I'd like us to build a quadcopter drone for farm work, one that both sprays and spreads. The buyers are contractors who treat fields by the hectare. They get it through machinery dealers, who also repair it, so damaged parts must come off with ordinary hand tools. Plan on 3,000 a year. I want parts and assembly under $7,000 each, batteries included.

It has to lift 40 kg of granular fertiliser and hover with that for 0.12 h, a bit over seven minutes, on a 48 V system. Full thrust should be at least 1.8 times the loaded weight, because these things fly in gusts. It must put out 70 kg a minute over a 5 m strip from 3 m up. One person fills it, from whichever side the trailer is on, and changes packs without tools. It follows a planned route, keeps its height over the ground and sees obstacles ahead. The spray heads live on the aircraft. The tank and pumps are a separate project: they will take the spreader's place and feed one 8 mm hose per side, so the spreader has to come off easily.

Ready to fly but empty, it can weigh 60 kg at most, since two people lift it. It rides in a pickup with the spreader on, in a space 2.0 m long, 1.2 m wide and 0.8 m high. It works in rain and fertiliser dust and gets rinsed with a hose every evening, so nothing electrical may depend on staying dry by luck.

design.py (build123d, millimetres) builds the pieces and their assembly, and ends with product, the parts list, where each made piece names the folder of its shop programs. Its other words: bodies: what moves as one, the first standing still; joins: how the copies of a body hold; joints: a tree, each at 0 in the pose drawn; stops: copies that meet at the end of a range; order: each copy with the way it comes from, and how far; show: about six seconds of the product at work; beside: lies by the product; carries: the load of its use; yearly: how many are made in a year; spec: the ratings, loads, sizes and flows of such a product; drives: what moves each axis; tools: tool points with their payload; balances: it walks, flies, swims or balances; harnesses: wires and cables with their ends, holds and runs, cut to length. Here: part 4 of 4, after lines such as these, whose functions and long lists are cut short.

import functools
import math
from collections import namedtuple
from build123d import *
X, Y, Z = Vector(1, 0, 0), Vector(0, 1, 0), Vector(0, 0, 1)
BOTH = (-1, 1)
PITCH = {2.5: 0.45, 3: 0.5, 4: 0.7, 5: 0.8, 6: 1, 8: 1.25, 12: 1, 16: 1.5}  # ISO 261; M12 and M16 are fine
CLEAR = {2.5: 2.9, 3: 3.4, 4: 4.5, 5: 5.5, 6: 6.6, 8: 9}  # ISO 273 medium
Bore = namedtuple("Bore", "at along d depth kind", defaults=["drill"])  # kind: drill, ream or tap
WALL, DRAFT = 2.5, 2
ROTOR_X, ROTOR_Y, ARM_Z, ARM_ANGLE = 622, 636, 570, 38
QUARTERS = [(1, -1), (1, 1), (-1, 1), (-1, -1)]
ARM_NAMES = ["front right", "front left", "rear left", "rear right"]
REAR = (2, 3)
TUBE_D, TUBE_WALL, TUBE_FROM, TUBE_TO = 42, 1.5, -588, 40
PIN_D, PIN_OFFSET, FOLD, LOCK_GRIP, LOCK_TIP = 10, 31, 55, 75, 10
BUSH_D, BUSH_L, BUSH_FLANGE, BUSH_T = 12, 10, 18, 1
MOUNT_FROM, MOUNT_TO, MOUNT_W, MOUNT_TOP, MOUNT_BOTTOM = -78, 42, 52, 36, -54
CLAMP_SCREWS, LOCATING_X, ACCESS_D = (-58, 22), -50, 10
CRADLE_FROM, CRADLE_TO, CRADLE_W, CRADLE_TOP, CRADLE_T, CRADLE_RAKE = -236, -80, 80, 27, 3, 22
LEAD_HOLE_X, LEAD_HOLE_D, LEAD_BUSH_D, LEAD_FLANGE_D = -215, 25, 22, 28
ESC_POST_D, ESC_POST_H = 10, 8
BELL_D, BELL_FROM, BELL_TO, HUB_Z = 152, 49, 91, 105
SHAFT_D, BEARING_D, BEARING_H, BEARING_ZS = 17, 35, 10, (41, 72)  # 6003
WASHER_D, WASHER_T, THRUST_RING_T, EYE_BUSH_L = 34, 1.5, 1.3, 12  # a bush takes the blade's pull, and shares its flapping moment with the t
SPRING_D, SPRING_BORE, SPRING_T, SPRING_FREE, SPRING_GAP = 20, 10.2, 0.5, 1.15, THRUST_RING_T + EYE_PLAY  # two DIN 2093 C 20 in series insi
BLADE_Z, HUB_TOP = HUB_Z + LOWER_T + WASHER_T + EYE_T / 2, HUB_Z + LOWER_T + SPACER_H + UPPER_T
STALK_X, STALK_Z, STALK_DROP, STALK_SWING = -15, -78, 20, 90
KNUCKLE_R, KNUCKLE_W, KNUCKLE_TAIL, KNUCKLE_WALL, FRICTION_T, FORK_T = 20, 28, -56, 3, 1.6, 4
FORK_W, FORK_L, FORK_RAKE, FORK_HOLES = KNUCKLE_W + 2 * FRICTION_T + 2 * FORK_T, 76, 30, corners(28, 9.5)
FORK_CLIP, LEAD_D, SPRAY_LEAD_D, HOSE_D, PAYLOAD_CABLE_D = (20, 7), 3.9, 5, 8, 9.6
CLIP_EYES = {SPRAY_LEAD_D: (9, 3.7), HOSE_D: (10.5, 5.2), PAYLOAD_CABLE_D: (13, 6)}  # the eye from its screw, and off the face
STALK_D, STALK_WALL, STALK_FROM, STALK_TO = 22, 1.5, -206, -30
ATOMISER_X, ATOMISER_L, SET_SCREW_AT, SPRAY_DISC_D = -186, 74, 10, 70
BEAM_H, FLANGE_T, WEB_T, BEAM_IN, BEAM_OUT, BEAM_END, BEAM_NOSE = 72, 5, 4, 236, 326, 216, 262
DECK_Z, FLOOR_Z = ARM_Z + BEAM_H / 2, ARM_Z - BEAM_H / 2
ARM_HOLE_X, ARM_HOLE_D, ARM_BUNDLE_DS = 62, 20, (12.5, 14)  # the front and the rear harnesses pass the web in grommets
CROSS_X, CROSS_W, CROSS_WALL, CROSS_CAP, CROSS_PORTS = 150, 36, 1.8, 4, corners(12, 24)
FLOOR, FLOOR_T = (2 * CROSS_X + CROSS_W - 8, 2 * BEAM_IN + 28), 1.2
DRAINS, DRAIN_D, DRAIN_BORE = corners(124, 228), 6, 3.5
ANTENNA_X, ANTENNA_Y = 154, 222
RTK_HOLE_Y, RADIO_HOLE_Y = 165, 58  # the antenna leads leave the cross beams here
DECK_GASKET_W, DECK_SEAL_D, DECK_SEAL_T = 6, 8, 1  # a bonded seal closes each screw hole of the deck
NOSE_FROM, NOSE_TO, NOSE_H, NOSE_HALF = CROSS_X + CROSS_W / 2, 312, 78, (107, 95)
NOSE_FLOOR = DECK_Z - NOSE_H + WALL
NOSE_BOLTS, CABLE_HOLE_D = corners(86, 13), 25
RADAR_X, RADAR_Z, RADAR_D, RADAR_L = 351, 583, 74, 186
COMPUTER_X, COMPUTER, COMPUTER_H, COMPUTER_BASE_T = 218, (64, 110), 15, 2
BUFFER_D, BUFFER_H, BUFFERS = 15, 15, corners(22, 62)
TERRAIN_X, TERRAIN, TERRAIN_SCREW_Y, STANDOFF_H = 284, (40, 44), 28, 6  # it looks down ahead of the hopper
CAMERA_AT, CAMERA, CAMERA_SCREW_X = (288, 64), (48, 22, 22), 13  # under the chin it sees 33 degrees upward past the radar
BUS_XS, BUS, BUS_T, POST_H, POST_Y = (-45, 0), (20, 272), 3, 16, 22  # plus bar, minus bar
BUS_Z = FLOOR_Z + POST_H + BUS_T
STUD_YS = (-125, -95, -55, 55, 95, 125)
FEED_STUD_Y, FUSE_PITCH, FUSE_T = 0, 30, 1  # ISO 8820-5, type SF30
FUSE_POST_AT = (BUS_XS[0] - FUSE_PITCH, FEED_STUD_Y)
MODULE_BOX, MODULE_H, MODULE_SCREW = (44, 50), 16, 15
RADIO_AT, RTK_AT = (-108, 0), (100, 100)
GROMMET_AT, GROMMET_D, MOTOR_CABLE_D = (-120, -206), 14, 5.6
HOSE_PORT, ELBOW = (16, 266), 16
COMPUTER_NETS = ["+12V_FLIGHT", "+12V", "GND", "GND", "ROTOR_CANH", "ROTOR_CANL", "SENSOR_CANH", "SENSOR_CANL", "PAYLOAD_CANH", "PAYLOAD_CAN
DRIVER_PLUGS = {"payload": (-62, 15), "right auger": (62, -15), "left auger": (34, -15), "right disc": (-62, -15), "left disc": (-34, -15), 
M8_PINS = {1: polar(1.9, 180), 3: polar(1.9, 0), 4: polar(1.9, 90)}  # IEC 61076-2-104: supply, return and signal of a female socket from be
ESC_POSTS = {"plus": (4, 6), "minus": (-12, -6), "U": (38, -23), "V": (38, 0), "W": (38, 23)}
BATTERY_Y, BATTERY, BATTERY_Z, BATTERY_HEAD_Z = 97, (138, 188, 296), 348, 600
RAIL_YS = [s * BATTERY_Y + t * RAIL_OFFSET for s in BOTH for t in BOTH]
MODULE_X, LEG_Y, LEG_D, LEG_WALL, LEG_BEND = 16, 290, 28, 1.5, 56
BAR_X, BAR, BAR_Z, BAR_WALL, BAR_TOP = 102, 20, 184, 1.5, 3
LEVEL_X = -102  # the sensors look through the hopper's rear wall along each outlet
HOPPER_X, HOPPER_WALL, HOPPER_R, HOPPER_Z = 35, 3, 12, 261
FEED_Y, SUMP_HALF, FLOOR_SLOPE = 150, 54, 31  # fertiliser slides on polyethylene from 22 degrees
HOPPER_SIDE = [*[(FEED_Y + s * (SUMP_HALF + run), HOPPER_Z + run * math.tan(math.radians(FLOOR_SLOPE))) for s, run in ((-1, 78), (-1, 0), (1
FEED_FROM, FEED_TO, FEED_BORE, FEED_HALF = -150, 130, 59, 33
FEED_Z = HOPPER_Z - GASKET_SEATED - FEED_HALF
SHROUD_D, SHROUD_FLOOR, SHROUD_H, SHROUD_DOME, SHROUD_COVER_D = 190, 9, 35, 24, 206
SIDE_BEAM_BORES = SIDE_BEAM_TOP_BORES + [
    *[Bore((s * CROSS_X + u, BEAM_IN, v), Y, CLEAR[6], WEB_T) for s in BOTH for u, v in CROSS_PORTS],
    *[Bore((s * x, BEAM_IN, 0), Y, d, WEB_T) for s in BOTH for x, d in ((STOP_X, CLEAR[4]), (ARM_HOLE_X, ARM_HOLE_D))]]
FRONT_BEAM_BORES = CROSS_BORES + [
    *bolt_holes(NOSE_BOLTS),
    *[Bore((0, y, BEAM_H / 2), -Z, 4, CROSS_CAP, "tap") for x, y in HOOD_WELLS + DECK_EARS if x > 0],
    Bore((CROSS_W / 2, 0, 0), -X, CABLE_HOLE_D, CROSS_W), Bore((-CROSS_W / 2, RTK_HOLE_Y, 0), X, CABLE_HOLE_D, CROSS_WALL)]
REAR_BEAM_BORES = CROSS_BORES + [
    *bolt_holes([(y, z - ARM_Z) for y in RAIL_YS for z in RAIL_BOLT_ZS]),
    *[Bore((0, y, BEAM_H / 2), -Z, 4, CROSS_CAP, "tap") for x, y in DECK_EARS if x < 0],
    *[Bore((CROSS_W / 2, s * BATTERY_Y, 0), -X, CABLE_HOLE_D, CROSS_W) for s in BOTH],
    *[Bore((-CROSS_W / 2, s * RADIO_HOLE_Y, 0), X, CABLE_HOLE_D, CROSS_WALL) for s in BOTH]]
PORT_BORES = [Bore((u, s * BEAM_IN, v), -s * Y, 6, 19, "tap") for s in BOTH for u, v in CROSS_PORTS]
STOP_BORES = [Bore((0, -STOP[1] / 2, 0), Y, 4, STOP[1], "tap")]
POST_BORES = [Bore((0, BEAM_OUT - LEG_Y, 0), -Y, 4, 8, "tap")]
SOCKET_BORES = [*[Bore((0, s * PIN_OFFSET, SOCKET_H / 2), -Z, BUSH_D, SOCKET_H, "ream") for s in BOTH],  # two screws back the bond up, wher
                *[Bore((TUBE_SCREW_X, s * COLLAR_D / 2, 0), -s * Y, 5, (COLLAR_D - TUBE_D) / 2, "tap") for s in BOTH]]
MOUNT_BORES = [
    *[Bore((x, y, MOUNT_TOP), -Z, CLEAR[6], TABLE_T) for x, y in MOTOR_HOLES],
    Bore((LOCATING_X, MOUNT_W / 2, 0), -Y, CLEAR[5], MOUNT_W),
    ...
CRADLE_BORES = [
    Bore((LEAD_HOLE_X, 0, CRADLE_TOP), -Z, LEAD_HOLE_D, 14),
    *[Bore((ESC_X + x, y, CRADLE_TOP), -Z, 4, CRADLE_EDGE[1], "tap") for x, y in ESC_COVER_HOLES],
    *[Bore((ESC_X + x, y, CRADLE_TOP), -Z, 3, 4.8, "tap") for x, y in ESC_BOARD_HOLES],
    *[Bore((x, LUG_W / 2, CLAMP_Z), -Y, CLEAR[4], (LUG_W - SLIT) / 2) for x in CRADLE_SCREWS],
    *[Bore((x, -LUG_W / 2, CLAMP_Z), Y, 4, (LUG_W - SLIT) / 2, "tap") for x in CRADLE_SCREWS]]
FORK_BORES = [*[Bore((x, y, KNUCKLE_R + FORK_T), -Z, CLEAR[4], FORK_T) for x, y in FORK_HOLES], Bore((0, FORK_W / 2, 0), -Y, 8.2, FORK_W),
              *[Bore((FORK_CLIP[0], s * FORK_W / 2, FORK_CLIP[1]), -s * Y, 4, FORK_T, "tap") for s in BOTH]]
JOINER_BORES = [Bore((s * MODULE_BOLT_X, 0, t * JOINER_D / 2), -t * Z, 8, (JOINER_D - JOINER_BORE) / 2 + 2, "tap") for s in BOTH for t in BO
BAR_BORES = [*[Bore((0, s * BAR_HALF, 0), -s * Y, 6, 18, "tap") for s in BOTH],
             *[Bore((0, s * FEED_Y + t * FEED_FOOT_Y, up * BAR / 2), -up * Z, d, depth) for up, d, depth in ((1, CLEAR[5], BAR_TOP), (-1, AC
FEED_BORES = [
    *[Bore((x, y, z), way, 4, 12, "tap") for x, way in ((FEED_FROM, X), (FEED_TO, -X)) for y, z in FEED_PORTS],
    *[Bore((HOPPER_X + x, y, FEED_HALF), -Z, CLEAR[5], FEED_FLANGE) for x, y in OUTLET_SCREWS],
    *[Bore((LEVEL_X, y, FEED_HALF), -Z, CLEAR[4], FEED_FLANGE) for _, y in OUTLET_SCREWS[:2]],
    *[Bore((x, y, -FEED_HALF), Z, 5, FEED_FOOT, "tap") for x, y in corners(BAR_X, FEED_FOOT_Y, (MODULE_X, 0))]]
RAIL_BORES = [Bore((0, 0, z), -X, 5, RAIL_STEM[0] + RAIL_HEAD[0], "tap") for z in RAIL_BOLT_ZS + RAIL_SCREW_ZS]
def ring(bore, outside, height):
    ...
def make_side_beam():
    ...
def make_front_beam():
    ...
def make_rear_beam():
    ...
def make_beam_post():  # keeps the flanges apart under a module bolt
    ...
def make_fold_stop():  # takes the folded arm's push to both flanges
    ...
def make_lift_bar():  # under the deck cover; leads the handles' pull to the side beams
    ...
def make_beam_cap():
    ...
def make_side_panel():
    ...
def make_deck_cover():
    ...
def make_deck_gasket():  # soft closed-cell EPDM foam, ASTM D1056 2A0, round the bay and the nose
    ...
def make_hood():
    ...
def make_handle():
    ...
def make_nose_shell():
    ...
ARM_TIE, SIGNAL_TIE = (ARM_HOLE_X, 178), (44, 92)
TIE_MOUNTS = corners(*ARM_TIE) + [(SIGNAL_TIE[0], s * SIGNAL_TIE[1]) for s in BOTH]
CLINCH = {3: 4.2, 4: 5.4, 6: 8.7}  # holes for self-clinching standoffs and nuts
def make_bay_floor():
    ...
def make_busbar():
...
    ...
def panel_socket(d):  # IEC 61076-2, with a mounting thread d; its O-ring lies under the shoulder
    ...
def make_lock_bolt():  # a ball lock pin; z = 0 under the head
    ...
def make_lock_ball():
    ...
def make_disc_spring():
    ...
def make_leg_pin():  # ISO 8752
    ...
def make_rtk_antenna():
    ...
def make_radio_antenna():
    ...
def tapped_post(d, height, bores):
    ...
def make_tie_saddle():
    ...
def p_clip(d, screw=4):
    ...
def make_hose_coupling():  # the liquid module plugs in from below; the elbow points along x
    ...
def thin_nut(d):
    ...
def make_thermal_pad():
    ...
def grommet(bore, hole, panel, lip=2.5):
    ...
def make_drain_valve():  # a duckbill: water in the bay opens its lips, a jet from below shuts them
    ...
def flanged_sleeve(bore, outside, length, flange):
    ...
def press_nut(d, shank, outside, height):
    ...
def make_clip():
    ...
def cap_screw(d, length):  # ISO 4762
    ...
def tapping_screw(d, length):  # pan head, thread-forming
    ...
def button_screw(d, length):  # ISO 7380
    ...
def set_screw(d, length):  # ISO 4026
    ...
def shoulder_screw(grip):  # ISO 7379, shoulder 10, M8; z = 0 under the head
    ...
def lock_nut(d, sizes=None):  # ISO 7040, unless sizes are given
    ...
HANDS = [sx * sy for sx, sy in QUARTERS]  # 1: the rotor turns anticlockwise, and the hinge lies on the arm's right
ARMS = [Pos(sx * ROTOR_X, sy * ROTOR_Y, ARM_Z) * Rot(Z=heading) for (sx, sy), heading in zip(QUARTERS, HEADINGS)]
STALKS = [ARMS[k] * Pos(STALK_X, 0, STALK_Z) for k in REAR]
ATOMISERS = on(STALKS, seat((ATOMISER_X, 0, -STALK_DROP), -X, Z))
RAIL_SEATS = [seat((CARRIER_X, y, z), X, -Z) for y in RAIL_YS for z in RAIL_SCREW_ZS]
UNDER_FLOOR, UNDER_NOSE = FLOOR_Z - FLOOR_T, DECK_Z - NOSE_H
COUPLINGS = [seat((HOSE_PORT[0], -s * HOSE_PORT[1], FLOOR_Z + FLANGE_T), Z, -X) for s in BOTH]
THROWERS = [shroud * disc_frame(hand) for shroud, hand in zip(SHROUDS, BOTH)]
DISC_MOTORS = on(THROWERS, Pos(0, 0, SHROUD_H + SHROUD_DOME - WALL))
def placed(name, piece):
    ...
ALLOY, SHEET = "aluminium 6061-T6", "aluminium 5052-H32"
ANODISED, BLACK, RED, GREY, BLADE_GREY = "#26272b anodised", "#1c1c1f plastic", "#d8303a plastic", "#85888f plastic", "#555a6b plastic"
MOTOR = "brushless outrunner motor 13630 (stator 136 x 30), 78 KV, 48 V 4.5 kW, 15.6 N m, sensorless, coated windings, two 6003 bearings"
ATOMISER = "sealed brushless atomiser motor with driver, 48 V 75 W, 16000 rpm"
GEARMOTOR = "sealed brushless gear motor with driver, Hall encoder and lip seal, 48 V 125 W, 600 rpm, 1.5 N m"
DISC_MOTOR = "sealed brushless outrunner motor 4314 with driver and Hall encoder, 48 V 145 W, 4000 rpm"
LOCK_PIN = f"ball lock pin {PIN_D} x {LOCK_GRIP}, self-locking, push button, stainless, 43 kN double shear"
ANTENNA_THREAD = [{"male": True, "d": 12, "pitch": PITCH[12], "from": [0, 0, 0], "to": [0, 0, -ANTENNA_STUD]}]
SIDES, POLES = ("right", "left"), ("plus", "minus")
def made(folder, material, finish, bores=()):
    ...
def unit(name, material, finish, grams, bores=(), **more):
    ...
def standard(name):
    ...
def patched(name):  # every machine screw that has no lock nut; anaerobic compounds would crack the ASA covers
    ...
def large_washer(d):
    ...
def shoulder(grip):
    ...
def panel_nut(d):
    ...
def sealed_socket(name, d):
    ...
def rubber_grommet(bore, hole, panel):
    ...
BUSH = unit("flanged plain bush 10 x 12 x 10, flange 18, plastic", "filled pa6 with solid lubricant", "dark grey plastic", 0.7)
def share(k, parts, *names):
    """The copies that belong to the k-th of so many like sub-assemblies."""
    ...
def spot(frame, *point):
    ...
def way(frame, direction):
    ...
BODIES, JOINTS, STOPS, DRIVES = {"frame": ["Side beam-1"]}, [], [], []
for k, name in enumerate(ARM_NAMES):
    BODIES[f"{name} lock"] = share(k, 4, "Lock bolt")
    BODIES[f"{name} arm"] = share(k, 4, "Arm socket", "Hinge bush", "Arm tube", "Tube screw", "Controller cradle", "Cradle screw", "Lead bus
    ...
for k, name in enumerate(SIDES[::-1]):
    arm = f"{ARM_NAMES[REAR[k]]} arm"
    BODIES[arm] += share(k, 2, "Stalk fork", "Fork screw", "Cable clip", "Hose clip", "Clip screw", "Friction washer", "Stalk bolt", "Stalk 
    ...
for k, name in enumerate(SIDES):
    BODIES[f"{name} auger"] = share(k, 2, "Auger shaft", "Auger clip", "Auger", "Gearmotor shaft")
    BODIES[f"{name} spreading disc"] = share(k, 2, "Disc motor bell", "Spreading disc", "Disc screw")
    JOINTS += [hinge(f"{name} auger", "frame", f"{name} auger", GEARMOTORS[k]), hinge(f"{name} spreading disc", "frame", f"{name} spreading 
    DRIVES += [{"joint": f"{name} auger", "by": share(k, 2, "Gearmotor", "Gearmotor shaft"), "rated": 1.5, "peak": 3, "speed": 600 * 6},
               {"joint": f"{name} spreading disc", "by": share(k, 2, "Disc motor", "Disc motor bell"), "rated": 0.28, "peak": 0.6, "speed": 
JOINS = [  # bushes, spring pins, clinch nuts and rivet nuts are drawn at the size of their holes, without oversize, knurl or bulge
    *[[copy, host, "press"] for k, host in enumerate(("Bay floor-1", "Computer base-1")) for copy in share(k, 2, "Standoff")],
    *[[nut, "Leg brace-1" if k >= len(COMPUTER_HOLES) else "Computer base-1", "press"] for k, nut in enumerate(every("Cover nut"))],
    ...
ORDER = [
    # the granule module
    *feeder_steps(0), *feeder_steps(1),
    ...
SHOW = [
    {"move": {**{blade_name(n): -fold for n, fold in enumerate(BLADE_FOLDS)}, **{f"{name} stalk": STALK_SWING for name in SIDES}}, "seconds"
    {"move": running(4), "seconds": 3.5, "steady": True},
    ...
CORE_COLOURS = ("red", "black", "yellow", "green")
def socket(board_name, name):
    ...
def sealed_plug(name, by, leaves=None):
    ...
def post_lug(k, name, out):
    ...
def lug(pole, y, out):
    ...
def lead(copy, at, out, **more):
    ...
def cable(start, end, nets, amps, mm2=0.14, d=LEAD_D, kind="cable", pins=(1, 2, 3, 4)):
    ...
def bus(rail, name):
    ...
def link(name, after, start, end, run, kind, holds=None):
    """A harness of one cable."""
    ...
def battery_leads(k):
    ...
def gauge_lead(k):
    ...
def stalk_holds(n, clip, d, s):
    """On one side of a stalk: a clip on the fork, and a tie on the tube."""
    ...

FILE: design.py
def spray_hose(n):
    """From the coupling in the side beam, past the hinge and through the arm to the atomiser. Tank and pumps belong to the liquid module, which isn't fitted."""
    k = REAR[n]
    arm = ARMS[k]
    coupling = {"on": f"Hose coupling-{n + 1}", "by": "fitting", "at": spot(COUPLINGS[n], ELBOW, 0, ELBOW), "out": list(-X)}
    inlet = {"on": f"Atomiser motor-{n + 1}", "by": "fitting", "at": spot(ATOMISERS[n], 0, INLET_Y, INLET_Z - ELBOW), "out": way(arm, X)}
    run = [955, spot(arm, TUBE_FROM, 0, -12), spot(arm, LEAD_HOLE_X, 13 * HANDS[k], 0),
           spot(arm, LOCATING_X, 0, 10), spot(arm, TUBE_TO, -6, 9), spot(arm, MOUNT_TO + 25, -6, -26), spot(arm, MOUNT_TO, -17, MOUNT_BOTTOM - 7),
           "pivot", 170, spot(STALKS[n], -30, -FORK_W / 2 - 22, 0), "stalk", 115]
    return link(f"{ARM_NAMES[k]} spray hose", f"Lock bolt-{k + 1}", coupling, inlet, run, {"kind": "PU hose 8x5 black", "d": HOSE_D, "from": "a", "to": "b"}, stalk_holds(n, "Hose clip", HOSE_D, -1))

def arm_harness(k):
    (sx, sy), arm, name = QUARTERS[k], ARMS[k], ARM_NAMES[k]
    saddle, command = (sx * ARM_TIE[0], sy * ARM_TIE[1]), bus(f"PWM{k + 1}", "ROTOR")
    near, far = POLES[::-sx]
    ends = {near: lug(near, sy * STUD_YS[5], (0.9 * sx, 0.4 * sy) if sx > 0 else (-0.5, 0.85 * sy)), far: lug(far, sy * STUD_YS[4], (0.8, 0.6 * sy) if sx > 0 else (-0.5, 0.85 * sy)), "hub": socket("Power", name),
            **{f"{pole} post": post_lug(k, pole, -X) for pole in POLES}, "command": {"board": f"Controller board-{k + 1}", "ref": "J6"},
            "strip": {"by": "strip", "body": f"{name} arm", "at": spot(arm, LEAD_HOLE_X - 34, 0, 12), "along": way(arm, X)}}
    holds = {"saddle": {"tie": f"Tie saddle-{TIE_MOUNTS.index(saddle) + 1}", "at": [*saddle, FLOOR_Z + SADDLE_H + ARM_BUNDLE_DS[k in REAR] / 2], "along": [0, sy, 0]},
             "web": {"by": f"{'Rear' if k in REAR else 'Front'} arm grommet-{1 + (sy > 0)}", "at": [sx * ARM_HOLE_X, sy * (BEAM_IN + WEB_T / 2), ARM_Z], "along": [0, sy, 0]},
             "fork": {"at": spot(arm, LEAD_HOLE_X - 80, 0, 0), "along": way(arm, X)},
             "seal": {"by": "glue", "on": f"Lead bushing-{k + 1}", "at": spot(arm, LEAD_HOLE_X + LEAD_BUSH_D / 2 - 5.1, 0, CRADLE_TOP + BUSH_T + 4.2), "along": way(arm, Vector(0.64, 0, 0.77))},
             "signals": {"tie": f"Tie saddle-{5 + (sy > 0)}", "at": [SIGNAL_TIE[0] + 3.5 * sx, sy * SIGNAL_TIE[1], FLOOR_Z + SADDLE_H + 3 - sx], "along": [0, sy, 0]}}
    runs = [[near, 47 if k in REAR else 77, "saddle"], [far, *([108, [-24, sy * 135, BUS_Z + 8]] if k in REAR else [139, [-2, sy * 120, BUS_Z + 20]]), "saddle"],
            ["hub", 63 if k in REAR else 80, "signals"], ["signals", *([160, [-10, sy * 140, ARM_Z + 18]] if k in REAR else [95]), "saddle"],
            {"via": ["saddle", 61, "web", 450, spot(arm, TUBE_FROM, 0, 4), "fork"], "cover": "sleeve"}, ["fork", 50, "strip"], ["strip", 49, "seal"],
            ["seal", 48, "plus post"], ["seal", 31, "minus post"], {"via": ["seal", 32, "command"], "cover": "twisted"}]
    wires = [["+48V", "plus.1", "plus post.1", "AWG8 silicone red", 65], ["GND", "minus.1", "minus post.1", "AWG8 silicone black", 65],
             *[[f"{net}>{there}" if there else net, f"strip.{pin}", f"command.{pin}", f"AWG26 silicone {colour}", 0.05] for pin, (net, there, colour) in enumerate(zip(command, ("PWM", "SIGNAL_GND", None, None), CORE_COLOURS), 1)]]
    cables = [cable("hub", "strip", command, 0.05, kind="screened twisted pair cable")]
    if k in REAR:
        n, side = REAR.index(k), STALK_D / 2 + 2.2  # the atomiser's cable goes on to the tube's end, turns in the guard and passes the stalk's pivot
        ends |= {"spray": socket("Power", f"{SIDES[sy > 0]} spray"), "atomiser": lead(f"Atomiser motor-{n + 1}", spot(STALKS[n], ATOMISER_X, side + 1, -STALK_DROP), way(arm, X))}
        holds |= stalk_holds(n, "Cable clip", SPRAY_LEAD_D, 1)
        runs += [["spray", 69, "signals"],
                 ["fork", 475, spot(arm, TUBE_TO, 0, -8), spot(arm, MOUNT_TO + 24, 6, -42), spot(arm, MOUNT_TO, 23, MOUNT_BOTTOM - 8), "pivot", 145, spot(STALKS[n], -20, FORK_W / 2 + 14, 6), "stalk", 88, "atomiser"]]
        cables.append(cable("spray", "atomiser", bus(f"+48V_SPRAY_{SIDES[sy > 0].upper()}", "PAYLOAD"), 1.55, 0.34, SPRAY_LEAD_D))
    return {"name": f"{name} arm", "after": f"Lock bolt-{k + 1}", "ends": ends, "holds": holds, "runs": runs, "wires": wires, "cables": cables}


def phase_leads(k):
    motor = lead(f"Motor stator-{k + 1}", spot(ARMS[k], LEAD_BOSS_END, 0, (MOUNT_TOP + LEAD_BOSS_TOP) / 2), way(ARMS[k], -X), row=way(ARMS[k], Y), pitch=8.5)
    return {"name": f"{ARM_NAMES[k]} phase leads", "after": share(k, 4, "Post screw")[0],
            "ends": {"motor": motor, **{phase: post_lug(k, phase, Vector(1, -ESC_POSTS[phase][1] / 36)) for phase in "UVW"}}, "runs": [["motor", length, phase] for phase, length in zip("UVW", (32, 24, 32))],
            "wires": [[phase, f"motor.{pin}", f"{phase}.1", f"16 mm2 silicone {colour}", 93] for pin, (phase, colour) in enumerate(zip("UVW", ("blue", "yellow", "orange")), 1)]}


def antenna_lead(name, k, receiver, at, sx, run):
    jack = {"on": f"{receiver}-1", "by": "SMA", "at": [at[0], at[1] + BOTH[k] * MODULE_JACK_Y, FLOOR_Z + MODULE_H + 6], "out": list(Z), "keyed": f"label sleeve: {SIDES[k]}"}
    stud = lead(f"{name}-{k + 1}", (sx * ANTENNA_X, BOTH[k] * ANTENNA_Y, DECK_Z - ANTENNA_STUD), -Z)
    return link(f"{SIDES[k]} {name} lead", f"{name}-{k + 1}", stud, jack, run, {"kind": "coax", "d": 1.8, "from": "a", "to": "b"})


def spreader_lead(drive, k):
    """A motor's lead, tied along a cross bar: the augers' along the front one, the discs' along the rear one."""
    s, name, bar, r = BOTH[k], f"{SIDES[k]} {drive}", drive == "auger", MOTOR_CABLE_D / 2 + 0.2
    x = MODULE_X + BOTH[bar] * BAR_X - BAR / 2 - r
    holds = {tie: {"tie": f"Cross bar-{bar + 1}", "at": [x, y, BAR_Z - r * s], "along": list(-Y)} for tie, y in (("middle", -30), ("near", 48 - FEED_Y), ("end", -FEED_Y - 42))}
    if drive == "auger":
        motor = lead(f"Gearmotor-{k + 1}", (FEED_TO + GEARMOTOR_LEAD_Z, s * FEED_Y - GEARMOTOR_D / 2, FEED_Z), -Y)
        run = [190, [x, 40, BAR_Z + 22], "middle", 73, "near", 91, "end", 95] if k else [105]
    else:
        motor = lead(f"Disc motor-{k + 1}", spot(DISC_MOTORS[k], *MOTOR_LEAD_AT, 0), -X)
        holds["rim"] = {"by": "tape", "on": f"Shroud cover-{k + 1}", "at": spot(THROWERS[k], 0, SHROUD_COVER_D / 2 + r, SHROUD_H + WALL / 2), "along": list(X)}
        run = [130, "rim", (270, 225)[k], [x - 20, s * 66, FEED_Z], *(["middle", 73, "near", 91] if k else []), "end", (130, 150)[k], [x + 16, -FEED_Y - 82, BAR_Z - 20]]
    n = list(DRIVER_PLUGS).index(name)
    return link(f"{name} motor lead", "Cross bar screw-4", motor, sealed_plug(name, "M12 power 4", X if name == "right auger" else -Z), run,
                cable("b", "a", (f"+48V_M{n}", "GND", f"PWM{n}", f"HALL{n}"), 2.6 if bar else 3.05, 0.5, MOTOR_CABLE_D), {tie: hold for tie, hold in holds.items() if tie in run})


def level_lead(k):
    top, x = FEED_Z + FEED_HALF, LEVEL_X - 26
    sensor = lead(f"Level sensor-{k + 1}", (LEVEL_X, BOTH[k] * FEED_Y - 20, top + 14), -Y)
    holds = {"flange": {"by": "tape", "on": "Feeder housing-1", "at": [x, -FEED_Y, top + 1.9], "along": list(-Y)}} if k else {}
    return link(f"{SIDES[k]} level sensor lead", "Cross bar screw-4", sensor, sealed_plug(f"{SIDES[k]} level", "M8 3"), [295, "flange", 200] if k else [135],
                cable("b", "a", ("+5V", "GND", f"LEVEL{k + 1}"), 0.05, d=3.5, pins=list(M8_PINS)), holds)


THROUGH_BEAM = [[CROSS_X - CROSS_W / 2, 0, ARM_Z], [NOSE_FROM, 4, ARM_Z]]
HARNESSES = [
    *map(battery_leads, range(2)), *map(gauge_lead, range(2)), *map(arm_harness, range(4)), *map(phase_leads, range(4)), *map(spray_hose, range(2)),
    {"name": "power board feed", "after": "@bay",
     "ends": {"plus": {"on": "Fuse screw-2", "by": "ring M5", "at": [*FUSE_POST_AT, BUS_Z + FUSE_T], "out": [0.5, -0.85, 0], "row": list(Z)}, "minus": lug("minus", FEED_STUD_Y, (1, 0)), "board": socket("Power", "feed")},
     "runs": [["plus", 155, [0, -16, ARM_Z + 16], "board"], ["minus", 103, "board"]],
     "wires": [["+48V", "plus.1", "board.2", "AWG12 silicone red", 16], ["GND", "minus.1", "board.1", "AWG12 silicone black", 16]]},
    {"name": "computer cable", "after": "@bay", "ends": {"a": socket("Power", "computer"), "b": socket("Flight", "power")}, "runs": [{"via": ["a", 175, *THROUGH_BEAM, "b"], "cover": "twisted"}],
     "wires": [[net, f"a.{pin}", f"b.{pin}", f"AWG26 silicone {'red' if '+' in net else 'black' if net == 'GND' else CORE_COLOURS[3 - pin % 2]}", (0.2, 1.1, 0.6, 0.6)[pin - 1] if pin < 5 else 0.05]
               for pin, net in enumerate(COMPUTER_NETS, 1)]},
    link("radar lead", "@bay", socket("Flight", "radar"), lead("Radar-1", (NOSE_TO, 0, RADAR_Z), -X), [95], cable("a", "b", bus("+12V_RADAR", "SENSOR"), 0.7)),
    link("camera lead", "@bay", socket("Flight", "camera") | {"fitted_in_place": True}, lead("Camera-1", (CAMERA_AT[0] + 3, CAMERA_AT[1], UNDER_NOSE), Z), [150, [COMPUTER_X + 44, CAMERA_AT[1], DECK_Z - 12]],
         cable("a", "b", bus("+12V_CAMERA", "SENSOR"), 0.2)),
    link("video lead", "@bay", {"on": "Radio-1", "by": "SMA", "at": [*(Vector(RADIO_AT) + (*VIDEO_JACK, FLOOR_Z + MODULE_H + 6))], "out": list(Z), "keyed": "label sleeve: video"},
         lead("Camera-1", (CAMERA_AT[0] - 3, CAMERA_AT[1], UNDER_NOSE), Z), [455, [0, 4, DECK_Z - 6], *THROUGH_BEAM, [COMPUTER_X, CAMERA_AT[1] - 16, ARM_Z + 4]], {"kind": "coax", "d": 2.5, "from": "a", "to": "b"}),
    link("terrain radar lead", "@bay", socket("Flight", "terrain"), lead("Terrain radar-1", (TERRAIN_X, -14, NOSE_FLOOR + 12), Z), [85], cable("a", "b", bus("+12V_TERRAIN", "SENSOR"), 0.2)),
    link("radio lead", "@bay", socket("Power", "radio"), lead("Radio-1", (RADIO_AT[0] + 14, 10, FLOOR_Z + MODULE_H), Z), [220, [0, 20, ARM_Z + 14]], cable("a", "b", bus("+12V_RADIO", "SENSOR"), 0.5)),
    link("RTK receiver lead", "@bay", socket("Power", "RTK"), lead("RTK receiver-1", (RTK_AT[0] - 14, RTK_AT[1], FLOOR_Z + MODULE_H), Z), [90], cable("a", "b", bus("+12V_RTK", "SENSOR"), 0.2)),
    *[antenna_lead("RTK antenna", k, "RTK receiver", RTK_AT, 1, [length, [CROSS_X, y + 22 * s, ARM_Z], [CROSS_X - CROSS_W / 2, y, ARM_Z + 4]]) for k, (s, y, length) in enumerate(((-1, 0, 370), (1, RTK_HOLE_Y, 155)))],
    *[antenna_lead("Radio antenna", k, "Radio", RADIO_AT, -1, [245, [-CROSS_X, s * RAIL_YS[-1], ARM_Z + 22], [-CROSS_X, s * BATTERY_Y, ARM_Z + 16], [CROSS_W / 2 - CROSS_X, s * RADIO_HOLE_Y, ARM_Z + 4]]) for k, s in enumerate(BOTH)],
    link("payload cable", "Module bolt-1", socket("Power", "spreader") | {"fitted_in_place": True}, sealed_plug("payload", "M12 power 4", -X),  # the granule module unplugs here
         [330, [40, -70, DECK_Z], [GROMMET_AT[0] + 24, GROMMET_AT[1] + 30, ARM_Z + 22], "grommet", 195, "carrier", 200], cable("a", "b", bus("+48V_SPREADER", "PAYLOAD"), 11.4, 2.5, PAYLOAD_CABLE_D),
         {"grommet": {"by": "Grommet-1", "at": [*GROMMET_AT, FLOOR_Z - FLOOR_T / 2], "along": list(-Z)},
          "carrier": {"by": "Payload clip-1", "at": spot(RAIL_SEATS[0], 0, -CLIP_EYES[PAYLOAD_CABLE_D][0], CLIP_EYES[PAYLOAD_CABLE_D][1]), "along": list(-Z)}}),
    *[spreader_lead(drive, k) for drive in ("auger", "disc") for k in range(2)], *map(level_lead, range(2)),
]

if __name__ == "__main__":
    assembly = Compound(children=[
        *placed("Side beam", make_side_beam()),  # Side beam
        *placed("Front beam", make_front_beam()),  # Front beam
        *placed("Rear beam", make_rear_beam()),  # Rear beam
        *placed("Beam bolt", cap_screw(6, 20)),  # Beam bolt
        *placed("Fold stop", make_fold_stop()),  # Fold stop
        *placed("Fold stop screw", button_screw(4, 8)),  # Fold stop screw
        *placed("Beam post", make_beam_post()),  # Beam post
        *placed("Side panel", make_side_panel()),  # Side panel
        *placed("Panel screw", button_screw(4, 8)),  # Panel screw
        *placed("Beam cap", make_beam_cap()),  # Beam cap
        *placed("Cover screw", button_screw(4, 8)),  # Cover screw
        *placed("Deck cover", make_deck_cover()),  # Deck cover
        *placed("Deck gasket", make_deck_gasket()),  # Deck gasket
        *placed("Lift bar", make_lift_bar()),  # Lift bar
        *placed("Deck seal", ring(CLEAR[4], DECK_SEAL_D, DECK_SEAL_T)),  # Deck seal
        *placed("Deck screw", button_screw(4, 20)),  # Deck screw
        *placed("Deck rim screw", button_screw(4, 10)),  # Deck rim screw
        *placed("Hood", make_hood()),  # Hood
        *placed("Handle", make_handle()),  # Handle
        *placed("Handle screw", tapping_screw(4.2, 32)),  # Handle screw
        *placed("Nose shell", make_nose_shell()),  # Nose shell
        *placed("Hood screw", tapping_screw(4.2, 19)),  # Hood screw
        *placed("Nose bolt", cap_screw(5, 14)),  # Nose bolt
        *placed("Nose washer", ring(5.3, 15, 1)),  # Nose washer
        *placed("Nose nut", lock_nut(5)),  # Nose nut
        *placed("Bay floor", make_bay_floor()),  # Bay floor
        *placed("Floor screw", button_screw(4, 6)),  # Floor screw
        *placed("Battery carrier", make_battery_carrier()),  # Battery carrier
        *placed("Battery rail", make_battery_rail()),  # Battery rail
        *placed("Rail screw", button_screw(5, 10)),  # Rail screw
        *placed("Payload clip", p_clip(PAYLOAD_CABLE_D, 5)),  # Payload clip
        *placed("Payload clip screw", button_screw(5, 12)),  # Payload clip screw
        *placed("Carrier bolt", cap_screw(5, 12)),  # Carrier bolt
        *placed("Battery socket", make_battery_socket()),  # Battery socket
        *placed("Socket screw", button_screw(5, 10)),  # Socket screw
        *placed("Battery", make_battery()),  # Battery
        *placed("Busbar", make_busbar()),  # Busbar
        *placed("Insulator", tapped_post(16, POST_H, INSULATOR_BORES)),  # Insulator
        *placed("Insulator screw", button_screw(5, 8)),  # Insulator screw
        *placed("Terminal screw", button_screw(6, 10)),  # Terminal screw
        *placed("Terminal nut", press_nut(6, CLINCH[6], 11, 4)),  # Terminal nut
        *placed("Feed fuse", make_feed_fuse()),  # Feed fuse
        *placed("Fuse post", tapped_post(16, POST_H + BUS_T, FUSE_POST_BORES)),  # Fuse post
        *placed("Fuse screw", button_screw(5, 8)),  # Fuse screw
        *placed("Power board", make_power_board()),  # Power board
        *placed("Standoff", ring(3, CLINCH[3], STANDOFF_H)),  # Standoff
        *placed("Board screw", button_screw(3, 6)),  # Board screw
        *placed("Tie saddle", make_tie_saddle()),  # Tie saddle
        *placed("Grommet", grommet(PAYLOAD_CABLE_D, GROMMET_D, FLOOR_T)),  # Grommet
        *placed("Drain valve", make_drain_valve()),  # Drain valve
        *placed("Beam grommet", grommet(21, CABLE_HOLE_D, CROSS_WALL)),  # Beam grommet
        *placed("Front arm grommet", grommet(ARM_BUNDLE_DS[0], ARM_HOLE_D, WEB_T, 0.8)),  # Front arm grommet
        *placed("Rear arm grommet", grommet(ARM_BUNDLE_DS[1], ARM_HOLE_D, WEB_T, 0.8)),  # Rear arm grommet
        *placed("Radio", receiver(VIDEO_JACK)),  # Radio
        *placed("RTK receiver", receiver()),  # RTK receiver
        *placed("Bay screw", button_screw(4, 6)),  # Bay screw
        *placed("RTK antenna", make_rtk_antenna()),  # RTK antenna
        *placed("Radio antenna", make_radio_antenna()),  # Radio antenna
        *placed("Radar", make_radar()),  # Radar
        *placed("Radar screw", cap_screw(4, 10)),  # Radar screw
        *placed("Camera", make_camera()),  # Camera
        *placed("Camera screw", button_screw(3, 8)),  # Camera screw
        *placed("Terrain radar", make_terrain_radar()),  # Terrain radar
        *placed("Rubber mount", tapped_post(BUFFER_D, BUFFER_H, BUFFER_BORES)),  # Rubber mount
        *placed("Chin washer", ring(4.3, 12, 1)),  # Chin washer
        *placed("Chin screw", button_screw(4, 8)),  # Chin screw
        *placed("Computer base", make_computer_base()),  # Computer base
        *placed("Cover nut", press_nut(4, CLINCH[4], 7.9, 2)),  # Cover nut
        *placed("Flight board", make_flight_board()),  # Flight board
        *placed("Computer case", make_computer_case()),  # Computer case
        *placed("Computer screw", button_screw(4, 6)),  # Computer screw
        *placed("Hinge pin", make_hinge_pin()),  # Hinge pin
        *placed("Hinge clip", make_clip()),  # Hinge clip
        *placed("Lock bolt", make_lock_bolt()),  # Lock bolt
        *placed("Lock ball", make_lock_ball()),  # Lock ball
        *placed("Lock bush", ring(PIN_D + 0.04, BUSH_D, FLANGE_T)),  # Lock bush
        *placed("Arm socket", make_arm_socket()),  # Arm socket
        *placed("Hinge bush", flanged_sleeve(PIN_D, BUSH_D, BUSH_L, BUSH_FLANGE)),  # Hinge bush
        *placed("Arm tube", make_arm_tube()),  # Arm tube
        *placed("Tube screw", button_screw(5, 8)),  # Tube screw
        *placed("Controller cradle", make_controller_cradle()),  # Controller cradle
        *placed("Cradle screw", cap_screw(4, 14)),  # Cradle screw
        *placed("Lead bushing", flanged_sleeve(LEAD_BUSH_D, LEAD_HOLE_D - 0.2, 8.5, LEAD_FLANGE_D)),  # Lead bushing
        *placed("Thermal pad", make_thermal_pad()),  # Thermal pad
        *placed("Controller board", make_controller_board()),  # Controller board
        *placed("Controller screw", button_screw(3, 6)),  # Controller screw
        *placed("Terminal post", ring(5, ESC_POST_D, ESC_POST_H)),  # Terminal post
        *placed("Post screw", button_screw(5, 6)),  # Post screw
        *placed("Controller gasket", make_controller_gasket()),  # Controller gasket
        *placed("Lead collar", make_lead_collar()),  # Lead collar
        *placed("Controller cover", make_controller_cover()),  # Controller cover
        *placed("Controller cover screw", button_screw(4, 10)),  # Controller cover screw
        *placed("Motor mount", make_motor_mount()),  # Motor mount
        *placed("Clamp screw", cap_screw(5, 14)),  # Clamp screw
        *placed("Locating bolt", cap_screw(5, 60)),  # Locating bolt
        *placed("Locating nut", lock_nut(5)),  # Locating nut
        *placed("End guard", make_end_guard()),  # End guard
        *placed("Guard screw", cap_screw(4, 10)),  # Guard screw
        *placed("Motor stator", make_motor_stator()),  # Motor stator
        *placed("Motor winding", make_motor_winding()),  # Motor winding
        *placed("Motor bearing", ring(SHAFT_D, BEARING_D, BEARING_H)),  # Motor bearing
        *placed("Motor rotor", make_motor_bell()),  # Motor rotor
        *placed("Motor screw", cap_screw(6, 12)),  # Motor screw
        *placed("Lower hub plate", make_lower_hub_plate()),  # Lower hub plate
        *placed("Hub spacer", make_hub_spacer()),  # Hub spacer
        *placed("Upper hub plate", make_upper_hub_plate()),  # Upper hub plate
        *placed("Hub screw", cap_screw(5, 35)),  # Hub screw
        *placed("Blade CCW", make_blade_ccw()),  # Blade CCW
        *placed("Blade CW", make_blade_cw()),  # Blade CW
        *placed("Blade bush", ring(PIN_D + 0.02, BUSH_D, EYE_BUSH_L)),  # Blade bush
        *placed("Pivot washer", ring(10.5, WASHER_D, WASHER_T)),  # Pivot washer
        *placed("Thrust ring", ring(SPRING_D + 0.5, WASHER_D, THRUST_RING_T)),  # Thrust ring
        *placed("Disc spring", make_disc_spring()),  # Disc spring
        *placed("Pivot bolt", shoulder_screw(HUB_TOP - HUB_Z)),  # Pivot bolt
        *placed("Pivot nut washer", ring(8.4, 16, 1.6)),  # Pivot nut washer
        *placed("Pivot nut", lock_nut(8, (13, 6, 8))),  # Pivot nut
        *placed("Stalk fork", make_stalk_fork()),  # Stalk fork
        *placed("Cable clip", p_clip(SPRAY_LEAD_D)),  # Cable clip
        *placed("Hose clip", p_clip(HOSE_D)),  # Hose clip
        *placed("Clip screw", button_screw(4, 6)),  # Clip screw
        *placed("Fork screw", button_screw(4, 8)),  # Fork screw
        *placed("Stalk knuckle", make_stalk_knuckle()),  # Stalk knuckle
        *placed("Friction washer", ring(8.4, 16, FRICTION_T)),  # Friction washer
        *placed("Stalk bolt", cap_screw(8, 50)),  # Stalk bolt
        *placed("Stalk nut", lock_nut(8)),  # Stalk nut
        *placed("Stalk tube", make_stalk_tube()),  # Stalk tube
        *placed("Atomiser motor", make_atomiser_body()),  # Atomiser motor
        *placed("Atomiser spindle", make_atomiser_spindle()),  # Atomiser spindle
        *placed("Atomiser set screw", set_screw(5, 10)),  # Atomiser set screw
        *placed("Spray disc", make_spray_disc()),  # Spray disc
        *placed("Spray disc screw", button_screw(4, 8)),  # Spray disc screw
        *placed("Hose coupling", make_hose_coupling()),  # Hose coupling
        *placed("Coupling nut", thin_nut(12)),  # Coupling nut
        *placed("Leg half", make_leg_half()),  # Leg half
        *placed("Leg joiner", make_leg_joiner()),  # Leg joiner
        *placed("Joiner screw", button_screw(8, 25)),  # Joiner screw
        *placed("Leg saddle", make_leg_saddle()),  # Leg saddle
        *placed("Leg pin", make_leg_pin()),  # Leg pin
        *placed("Module bolt", cap_screw(8, 100)),  # Module bolt
        *placed("Leg brace", make_leg_brace()),  # Leg brace
        *placed("Brace bolt", button_screw(5, 40)),  # Brace bolt
        *placed("Brace nut", lock_nut(5)),  # Brace nut
        *placed("Cross bar", make_cross_bar()),  # Cross bar
        *placed("Cross bar screw", cap_screw(6, 16)),  # Cross bar screw
        *placed("Hopper", make_hopper()),  # Hopper
        *placed("Hopper lid", make_hopper_lid()),  # Hopper lid
        *placed("Hopper insert", flanged_sleeve(5, INSERT_D, 10, 10)),  # Hopper insert
        *placed("Outlet gasket", make_outlet_gasket()),  # Outlet gasket
        *placed("Feeder housing", make_feeder_housing()),  # Feeder housing
        *placed("Outlet screw", button_screw(5, 12)),  # Outlet screw
        *placed("Feeder screw", button_screw(5, 8)),  # Feeder screw
        *placed("Auger", make_auger()),  # Auger
        *placed("Auger shaft", make_auger_shaft()),  # Auger shaft
        *placed("Auger clip", make_clip()),  # Auger clip
        *placed("Gearmotor", make_gearmotor_case()),  # Gearmotor
        *placed("Gearmotor shaft", make_gearmotor_shaft()),  # Gearmotor shaft
        *placed("Gearmotor screw", cap_screw(4, 14)),  # Gearmotor screw
        *placed("Right disc shroud", make_right_disc_shroud()),  # Right disc shroud
        *placed("Left disc shroud", make_left_disc_shroud()),  # Left disc shroud
        *placed("Auger bush", flanged_sleeve(PIN_D, BUSH_D, BUSH_L, BUSH_FLANGE)),  # Auger bush
        *placed("Shroud screw", cap_screw(4, 10)),  # Shroud screw
        *placed("Shroud cover", make_shroud_cover()),  # Shroud cover
        *placed("Shroud cover screw", tapping_screw(4.2, 19)),  # Shroud cover screw
        *placed("Disc motor", make_disc_motor_base()),  # Disc motor
        *placed("Disc motor bell", make_disc_motor_bell()),  # Disc motor bell
        *placed("Disc motor screw", button_screw(3, 6)),  # Disc motor screw
        *placed("Spreading disc", make_spreading_disc()),  # Spreading disc
        *placed("Disc screw", button_screw(3, 8)),  # Disc screw
        *placed("Spreader board", make_spreader_board()),  # Spreader board
        *placed("Payload socket", panel_socket(16)),  # Payload socket
        *placed("Motor socket", panel_socket(16)),  # Motor socket
        *placed("Sensor socket", panel_socket(12)),  # Sensor socket
        *placed("Power socket nut", thin_nut(16)),  # Power socket nut
        *placed("Sensor socket nut", thin_nut(12)),  # Sensor socket nut
        *placed("Driver gasket", make_driver_gasket()),  # Driver gasket
        *placed("Driver cover", make_driver_cover()),  # Driver cover
        *placed("Driver cover screw", button_screw(4, 8)),  # Driver cover screw
        *placed("Level sensor", make_level_sensor()),  # Level sensor
        *placed("Level sensor screw", button_screw(4, 8)),  # Level sensor screw
    ])

product = {
    "name": "Agricultural spraying and spreading quadcopter drone",
    "yearly": 3000,
    "pieces": {
        "Side beam": made("side_beam", ALLOY, ANODISED, SIDE_BEAM_BORES),
        "Front beam": made("front_beam", ALLOY, ANODISED, FRONT_BEAM_BORES + PORT_BORES),
        "Rear beam": made("rear_beam", ALLOY, ANODISED, REAR_BEAM_BORES + PORT_BORES),
        "Beam bolt": patched("ISO4762 M6x20"),
        "Fold stop": made("fold_stop", ALLOY, ANODISED, STOP_BORES),
        "Fold stop screw": patched("ISO7380 M4x8"),
        "Beam post": made("beam_post", ALLOY, ANODISED, POST_BORES),
        "Side panel": made("side_panel", "ASA", BLACK),
        "Panel screw": patched("ISO7380 M4x8"),
        "Beam cap": made("beam_cap", "ASA", BLACK),
        "Cover screw": patched("ISO7380 M4x8"),
        "Deck cover": made("deck_cover", "ASA", BLACK),
        "Deck gasket": made("deck_gasket", "foam", "black foam"),
        "Lift bar": made("lift_bar", ALLOY, ANODISED),
        "Deck seal": unit("bonded sealing washer M4, 4.5 x 8 x 1, stainless ring with an EPDM lip", "stainless steel 304", "stainless steel", 0.2),
        "Deck screw": patched("ISO7380 M4x20"),
        "Deck rim screw": patched("ISO7380 M4x10"),
        "Hood": made("hood", "ASA", RED),
        "Handle": made("handle", "PA6-GF30", BLACK),
        "Handle screw": standard("TAPPING 4.2x32"),
        "Nose shell": made("nose_shell", "ASA", BLACK),
        "Hood screw": standard("TAPPING 4.2x19"),
        "Nose bolt": standard("ISO4762 M5x14"),
        "Nose washer": large_washer(5),
        "Nose nut": standard("ISO7040 M5"),
        "Bay floor": made("bay_floor", SHEET, ANODISED),
        "Floor screw": patched("ISO7380 M4x6"),
        "Battery carrier": made("battery_carrier", SHEET, ANODISED),
        "Battery rail": made("battery_rail", ALLOY, ANODISED, RAIL_BORES),
        "Rail screw": patched("ISO7380 M5x10"),
        "Payload clip": unit("nylon P-clip for 9.6 mm cable", "PA6", BLACK, 1),
        "Payload clip screw": patched("ISO7380 M5x12"),
        "Carrier bolt": patched("ISO4762 M5x12"),
        "Battery socket": unit("blade battery socket 60 V 300 A, 450 A for 30 s, with two data contacts and leads", "PA6-GF30", BLACK, 160, PLUG_BORES),
        "Socket screw": patched("ISO7380 M5x10"),
        "Battery": unit("lithium polymer battery 13S 48.1 V 20 Ah, with protection board, thermistor, switch, fuse and CAN gauge", "PC-ABS V0", "#8e9199 plastic", 6700),
        "Busbar": made("busbar", "copper", "tin"),
        "Insulator": unit("standoff insulator 16 x 16, M5 brass inserts", "PBT-GF30", "dark red plastic", 9, INSULATOR_BORES),
        "Insulator screw": patched("ISO7380 M5x8"),
        "Terminal screw": patched("ISO7380 M6x10"),
        "Terminal nut": standard("CLINCH M6"),
        "Feed fuse": unit("bolt-down fuse 58 V 30 A, ISO 8820-5 SF30", "copper", "tin", 5),
        "Fuse post": unit("standoff insulator 16 x 19, M5 brass inserts", "PBT-GF30", "dark red plastic", 10, FUSE_POST_BORES),
        "Fuse screw": patched("ISO7380 M5x8"),
        "Power board": made("power_board", "FR4", "green"),
        "Standoff": standard("STANDOFF M3x6"),
        "Board screw": patched("ISO7380 M3x6"),
        "Tie saddle": unit("standoff cable tie mount, M4 insert", "PA6", BLACK, 4, SADDLE_BORES),
        "Grommet": rubber_grommet(PAYLOAD_CABLE_D, GROMMET_D, FLOOR_T),
        "Drain valve": unit(f"duckbill drain valve for a {DRAIN_D} mm hole, {FLOOR_T} mm panel", "rubber EPDM", "black rubber", 0.5),
        "Beam grommet": rubber_grommet(21, CABLE_HOLE_D, CROSS_WALL),
        "Front arm grommet": rubber_grommet(ARM_BUNDLE_DS[0], ARM_HOLE_D, WEB_T),
        "Rear arm grommet": rubber_grommet(ARM_BUNDLE_DS[1], ARM_HOLE_D, WEB_T),
        "Radio": unit("video and data link radio 2.4 GHz, 12 V 6 W, CAN, HD-SDI input, outside antennas", "aluminium", ANODISED, 60, MODULE_BORES),
        "RTK receiver": unit("RTK satellite receiver, 12 V 2 W, CAN, outside antennas", "aluminium", ANODISED, 60, MODULE_BORES),
        "Bay screw": patched("ISO7380 M4x6"),
        "RTK antenna": unit("helical RTK antenna, M12 stud, with lead", "ASA", BLACK, 35, threads=ANTENNA_THREAD),
        "Radio antenna": unit("rod antenna 2.4 GHz, M12 stud, with lead", "ASA", BLACK, 25, threads=ANTENNA_THREAD),
        "Radar": unit("forward obstacle radar, sealed, 12 V 8 W, CAN", "ASA", BLACK, 420, RADAR_BORES),
        "Radar screw": patched("ISO4762 M4x10"),
        "Camera": unit("pilot camera, sealed, 12 V 2 W, CAN, HD-SDI on a coax lead", "aluminium", ANODISED, 30, CAMERA_BORES),
        "Camera screw": patched("ISO7380 M3x8"),
        "Terrain radar": unit("downward terrain radar, sealed, 12 V 2 W, CAN", "ASA", BLACK, 40, TERRAIN_BORES),
        "Rubber mount": unit("vibration mount 15 x 15, M4 steel inserts at both ends", "rubber NR", "black rubber", 7, BUFFER_BORES),
        "Chin washer": large_washer(4),
        "Chin screw": patched("ISO7380 M4x8"),
        "Computer base": made("computer_base", SHEET, ANODISED),
        "Cover nut": standard("CLINCH M4"),
        "Flight board": made("flight_board", "FR4", "green"),
        "Computer case": made("computer_case", "aluminium A380", "dark grey paint"),
        "Computer screw": patched("ISO7380 M4x6"),
        "Hinge pin": made("hinge_pin", "stainless steel 304", "stainless steel"),
        "Hinge clip": standard("DIN6799 8"),
        "Lock bolt": unit(LOCK_PIN, "stainless steel 304", "stainless steel", 62),
        "Lock ball": unit(LOCK_PIN, "stainless steel 420", "stainless steel", 0.1),
        "Lock bush": unit("hardened bush 10 x 12 x 5, stainless", "stainless steel 420", "stainless steel", 1.4),
        "Arm socket": made("arm_socket", ALLOY, ANODISED, SOCKET_BORES),
        "Hinge bush": BUSH,
        "Arm tube": made("arm_tube", "aluminium 7075-T6", ANODISED),
        "Tube screw": patched("ISO7380 M5x8"),

        "Controller cradle": made("controller_cradle", ALLOY, ANODISED, CRADLE_BORES),
        "Cradle screw": patched("ISO4762 M4x14"),
        "Lead bushing": unit("nylon cable bushing 22 mm for a 25 mm hole", "PA6", BLACK, 1),
        "Thermal pad": unit("insulating thermal pad 0.5 mm, 6 W/mK", "silicone", "grey rubber", 6),
        "Controller board": made("controller_board", "FR4", "green"),
        "Controller screw": patched("ISO7380 M3x6"),
        "Terminal post": unit("solder-on screw terminal M5, 10 x 8, 150 A", "brass", "tin", 4, [Bore((0, 0, ESC_POST_H), -Z, 5, ESC_POST_H, "tap")]),
        "Post screw": patched("ISO7380 M5x6"),
        "Controller gasket": made("controller_gasket", "silicone", "grey rubber"),
        "Lead collar": made("lead_collar", "rubber EPDM", "black rubber"),
        "Controller cover": made("controller_cover", "aluminium A380", "black paint"),
        "Controller cover screw": patched("ISO7380 M4x10"),
        "Motor mount": made("motor_mount", ALLOY, ANODISED, MOUNT_BORES),
        "Clamp screw": patched("ISO4762 M5x14"),
        "Locating bolt": standard("ISO4762 M5x60"),
        "Locating nut": standard("ISO7040 M5"),
        "End guard": made("end_guard", "ASA", RED),
        "Guard screw": patched("ISO4762 M4x10"),
        "Motor stator": unit(MOTOR, "aluminium", ANODISED, 800, MOTOR_BORES),
        "Motor winding": unit(MOTOR, "copper", "copper", 450),
        "Motor bearing": unit(MOTOR, "bearing steel 100Cr6", "steel", 39),
        "Motor rotor": unit(MOTOR, "aluminium", ANODISED, 790, BELL_BORES),
        "Motor screw": patched("ISO4762 M6x12"),
        "Lower hub plate": made("lower_hub_plate", ALLOY, ANODISED),
        "Hub spacer": made("hub_spacer", ALLOY, ANODISED),
        "Upper hub plate": made("upper_hub_plate", ALLOY, ANODISED),
        "Hub screw": patched("ISO4762 M5x35"),
        "Blade CCW": made("blade_ccw", "PA6-GF30", BLADE_GREY),
        "Blade CW": made("blade_cw", "PA6-GF30", BLADE_GREY),
        "Blade bush": unit("wrapped composite bush 10 x 12 x 12, bronze back", "bronze strip with PTFE lining", "bronze", 3.3),
        "Pivot washer": unit("thrust washer 10.5 x 34 x 1.5, plastic", "acetal (POM)", BLACK, 1.7),
        "Thrust ring": unit("thrust washer 20.5 x 34 x 1.3, plastic", "acetal (POM)", BLACK, 1.4),
        "Disc spring": unit(f"disc spring DIN 2093 C {SPRING_D}, {SPRING_BORE} x {SPRING_T}, {SPRING_FREE} high when free", "stainless spring steel 301", "stainless steel", 0.9, flexible=True),
        "Pivot bolt": shoulder(HUB_TOP - HUB_Z),
        "Pivot nut washer": standard("ISO7089 M8"),
        "Pivot nut": unit("all-metal lock nut M8, DIN 980", "stainless steel 304", "stainless steel", 5, [Bore((0, 0, 0), Z, 8, 8, "tap")]),
        "Stalk fork": made("stalk_fork", ALLOY, ANODISED, FORK_BORES),
        "Cable clip": unit("nylon P-clip for 5 mm cable", "PA6", BLACK, 1),
        "Hose clip": unit("nylon P-clip for 8 mm hose", "PA6", BLACK, 1),
        "Clip screw": patched("ISO7380 M4x6"),
        "Fork screw": patched("ISO7380 M4x8"),
        "Stalk knuckle": made("stalk_knuckle", "aluminium A380", "black paint"),
        "Friction washer": {"bought": "NYLON M8"},
        "Stalk bolt": standard("ISO4762 M8x50"),
        "Stalk nut": standard("ISO7040 M8"),
        "Stalk tube": made("stalk_tube", ALLOY, ANODISED),
        "Atomiser motor": unit(ATOMISER, "aluminium", ANODISED, 130, ATOMISER_BORES),
        "Atomiser spindle": unit(ATOMISER, "stainless steel 316", "stainless steel", 45, SPINDLE_BORES),
        "Atomiser set screw": patched("ISO4026 M5x10"),
        "Spray disc": made("spray_disc", "acetal (POM)", BLACK),
        "Spray disc screw": patched("ISO7380 M4x8"),
        "Hose coupling": unit("self-closing bulkhead quick coupling M12x1, elbow for 8 mm hose", "PP", BLACK, 10, threads=[{"male": True, "d": 12, "pitch": PITCH[12], "from": [0, 0, 0], "to": [0, 0, -10]}]),
        "Coupling nut": panel_nut(12),
        "Leg half": made("leg_half", ALLOY, "black paint"),
        "Leg joiner": made("leg_joiner", ALLOY, ANODISED, JOINER_BORES),
        "Joiner screw": patched("ISO7380 M8x25"),
        "Leg saddle": made("leg_saddle", ALLOY, ANODISED),
        "Leg pin": unit("slotted spring pin ISO 8752 10 x 40, heavy duty, stainless", "stainless spring steel 301", "stainless steel", 15),
        "Module bolt": patched("ISO4762 M8x100"),
        "Leg brace": made("leg_brace", SHEET, ANODISED),
        "Brace bolt": standard("ISO7380 M5x40"),
        "Brace nut": standard("ISO7040 M5"),
        "Cross bar": made("cross_bar", ALLOY, ANODISED, BAR_BORES),
        "Cross bar screw": patched("ISO4762 M6x16"),
        "Hopper": made("hopper", "HDPE", "#f4eeee plastic"),
        "Hopper lid": made("hopper_lid", "rubber EPDM", "black rubber"),
        "Hopper insert": unit("blind rivet nut M5, flat head, stainless", "stainless steel 304", "stainless steel", 2, [Bore((0, 0, BUSH_T), -Z, 5, 10, "tap")]),
        "Outlet gasket": made("outlet_gasket", "foam", "black foam"),
        "Feeder housing": made("feeder_housing", ALLOY, ANODISED, FEED_BORES),
        "Outlet screw": patched("ISO7380 M5x12"),
        "Feeder screw": patched("ISO7380 M5x8"),
        "Auger": made("auger", "acetal (POM)", "white plastic"),
        "Auger shaft": made("auger_shaft", "stainless steel 303", "stainless steel"),
        "Auger clip": standard("DIN6799 8"),
        "Gearmotor": unit(GEARMOTOR, "aluminium", ANODISED, 300),
        "Gearmotor shaft": unit(GEARMOTOR, "stainless steel 304", "stainless steel", 70),
        "Gearmotor screw": patched("ISO4762 M4x14"),
        "Right disc shroud": made("right_disc_shroud", "PA6-GF30", GREY),
        "Left disc shroud": made("left_disc_shroud", "PA6-GF30", GREY),
        "Auger bush": BUSH,
        "Shroud screw": patched("ISO4762 M4x10"),
        "Shroud cover": made("shroud_cover", "PA6-GF30", GREY),
        "Shroud cover screw": standard("TAPPING 4.2x19"),
        "Disc motor": unit(DISC_MOTOR, "aluminium", ANODISED, 110, DISC_STATOR_BORES),
        "Disc motor bell": unit(DISC_MOTOR, "aluminium", ANODISED, 65, DISC_ROTOR_BORES),
        "Disc motor screw": patched("ISO7380 M3x6"),
        "Spreading disc": made("spreading_disc", "PA6-GF30", BLACK),
        "Disc screw": patched("ISO7380 M3x8"),
        "Spreader board": made("spreader_board", "FR4", "green"),
        "Payload socket": sealed_socket("M12 L, male, 4 pins, 63 V, 16 A", 16),
        "Motor socket": sealed_socket("M12 T, female, 4 pins, 63 V, 12 A", 16),
        "Sensor socket": sealed_socket("M8 A, female, 3 pins, 60 V, 3 A", 12),
        "Power socket nut": panel_nut(16),
        "Sensor socket nut": panel_nut(12),
        "Driver gasket": made("driver_gasket", "foam", "black foam"),
        "Driver cover": made("driver_cover", "ASA", BLACK),
        "Driver cover screw": patched("ISO7380 M4x8"),
        "Level sensor": unit("Doppler level sensor, sealed, 5 V", "ASA", BLACK, 40, LEVEL_BORES),
        "Level sensor screw": patched("ISO7380 M4x8"),
    },
    "bodies": BODIES,
    "joins": JOINS,
    "joints": JOINTS,
    "stops": STOPS,
    "drives": DRIVES,
    "tools": [{"on": "Hopper-1", "at": [HOPPER_X, 0, HOPPER_SIDE[0][1]], "payload_kg": 40}],
    "carries": [{"on": ["Hopper-1"], "newtons": 392}],
    "balances": True,
    "beside": ["Hopper lid-2"],
    "harnesses": HARNESSES,
    "order": ORDER,
    "show": SHOW,
    "spec": {"grams": 51500, "volts": 48, "watts": 12500, "run_hours": 0.12, "use": "outdoor, wet", "rpm": 1900},  # its mass is the empty one
}
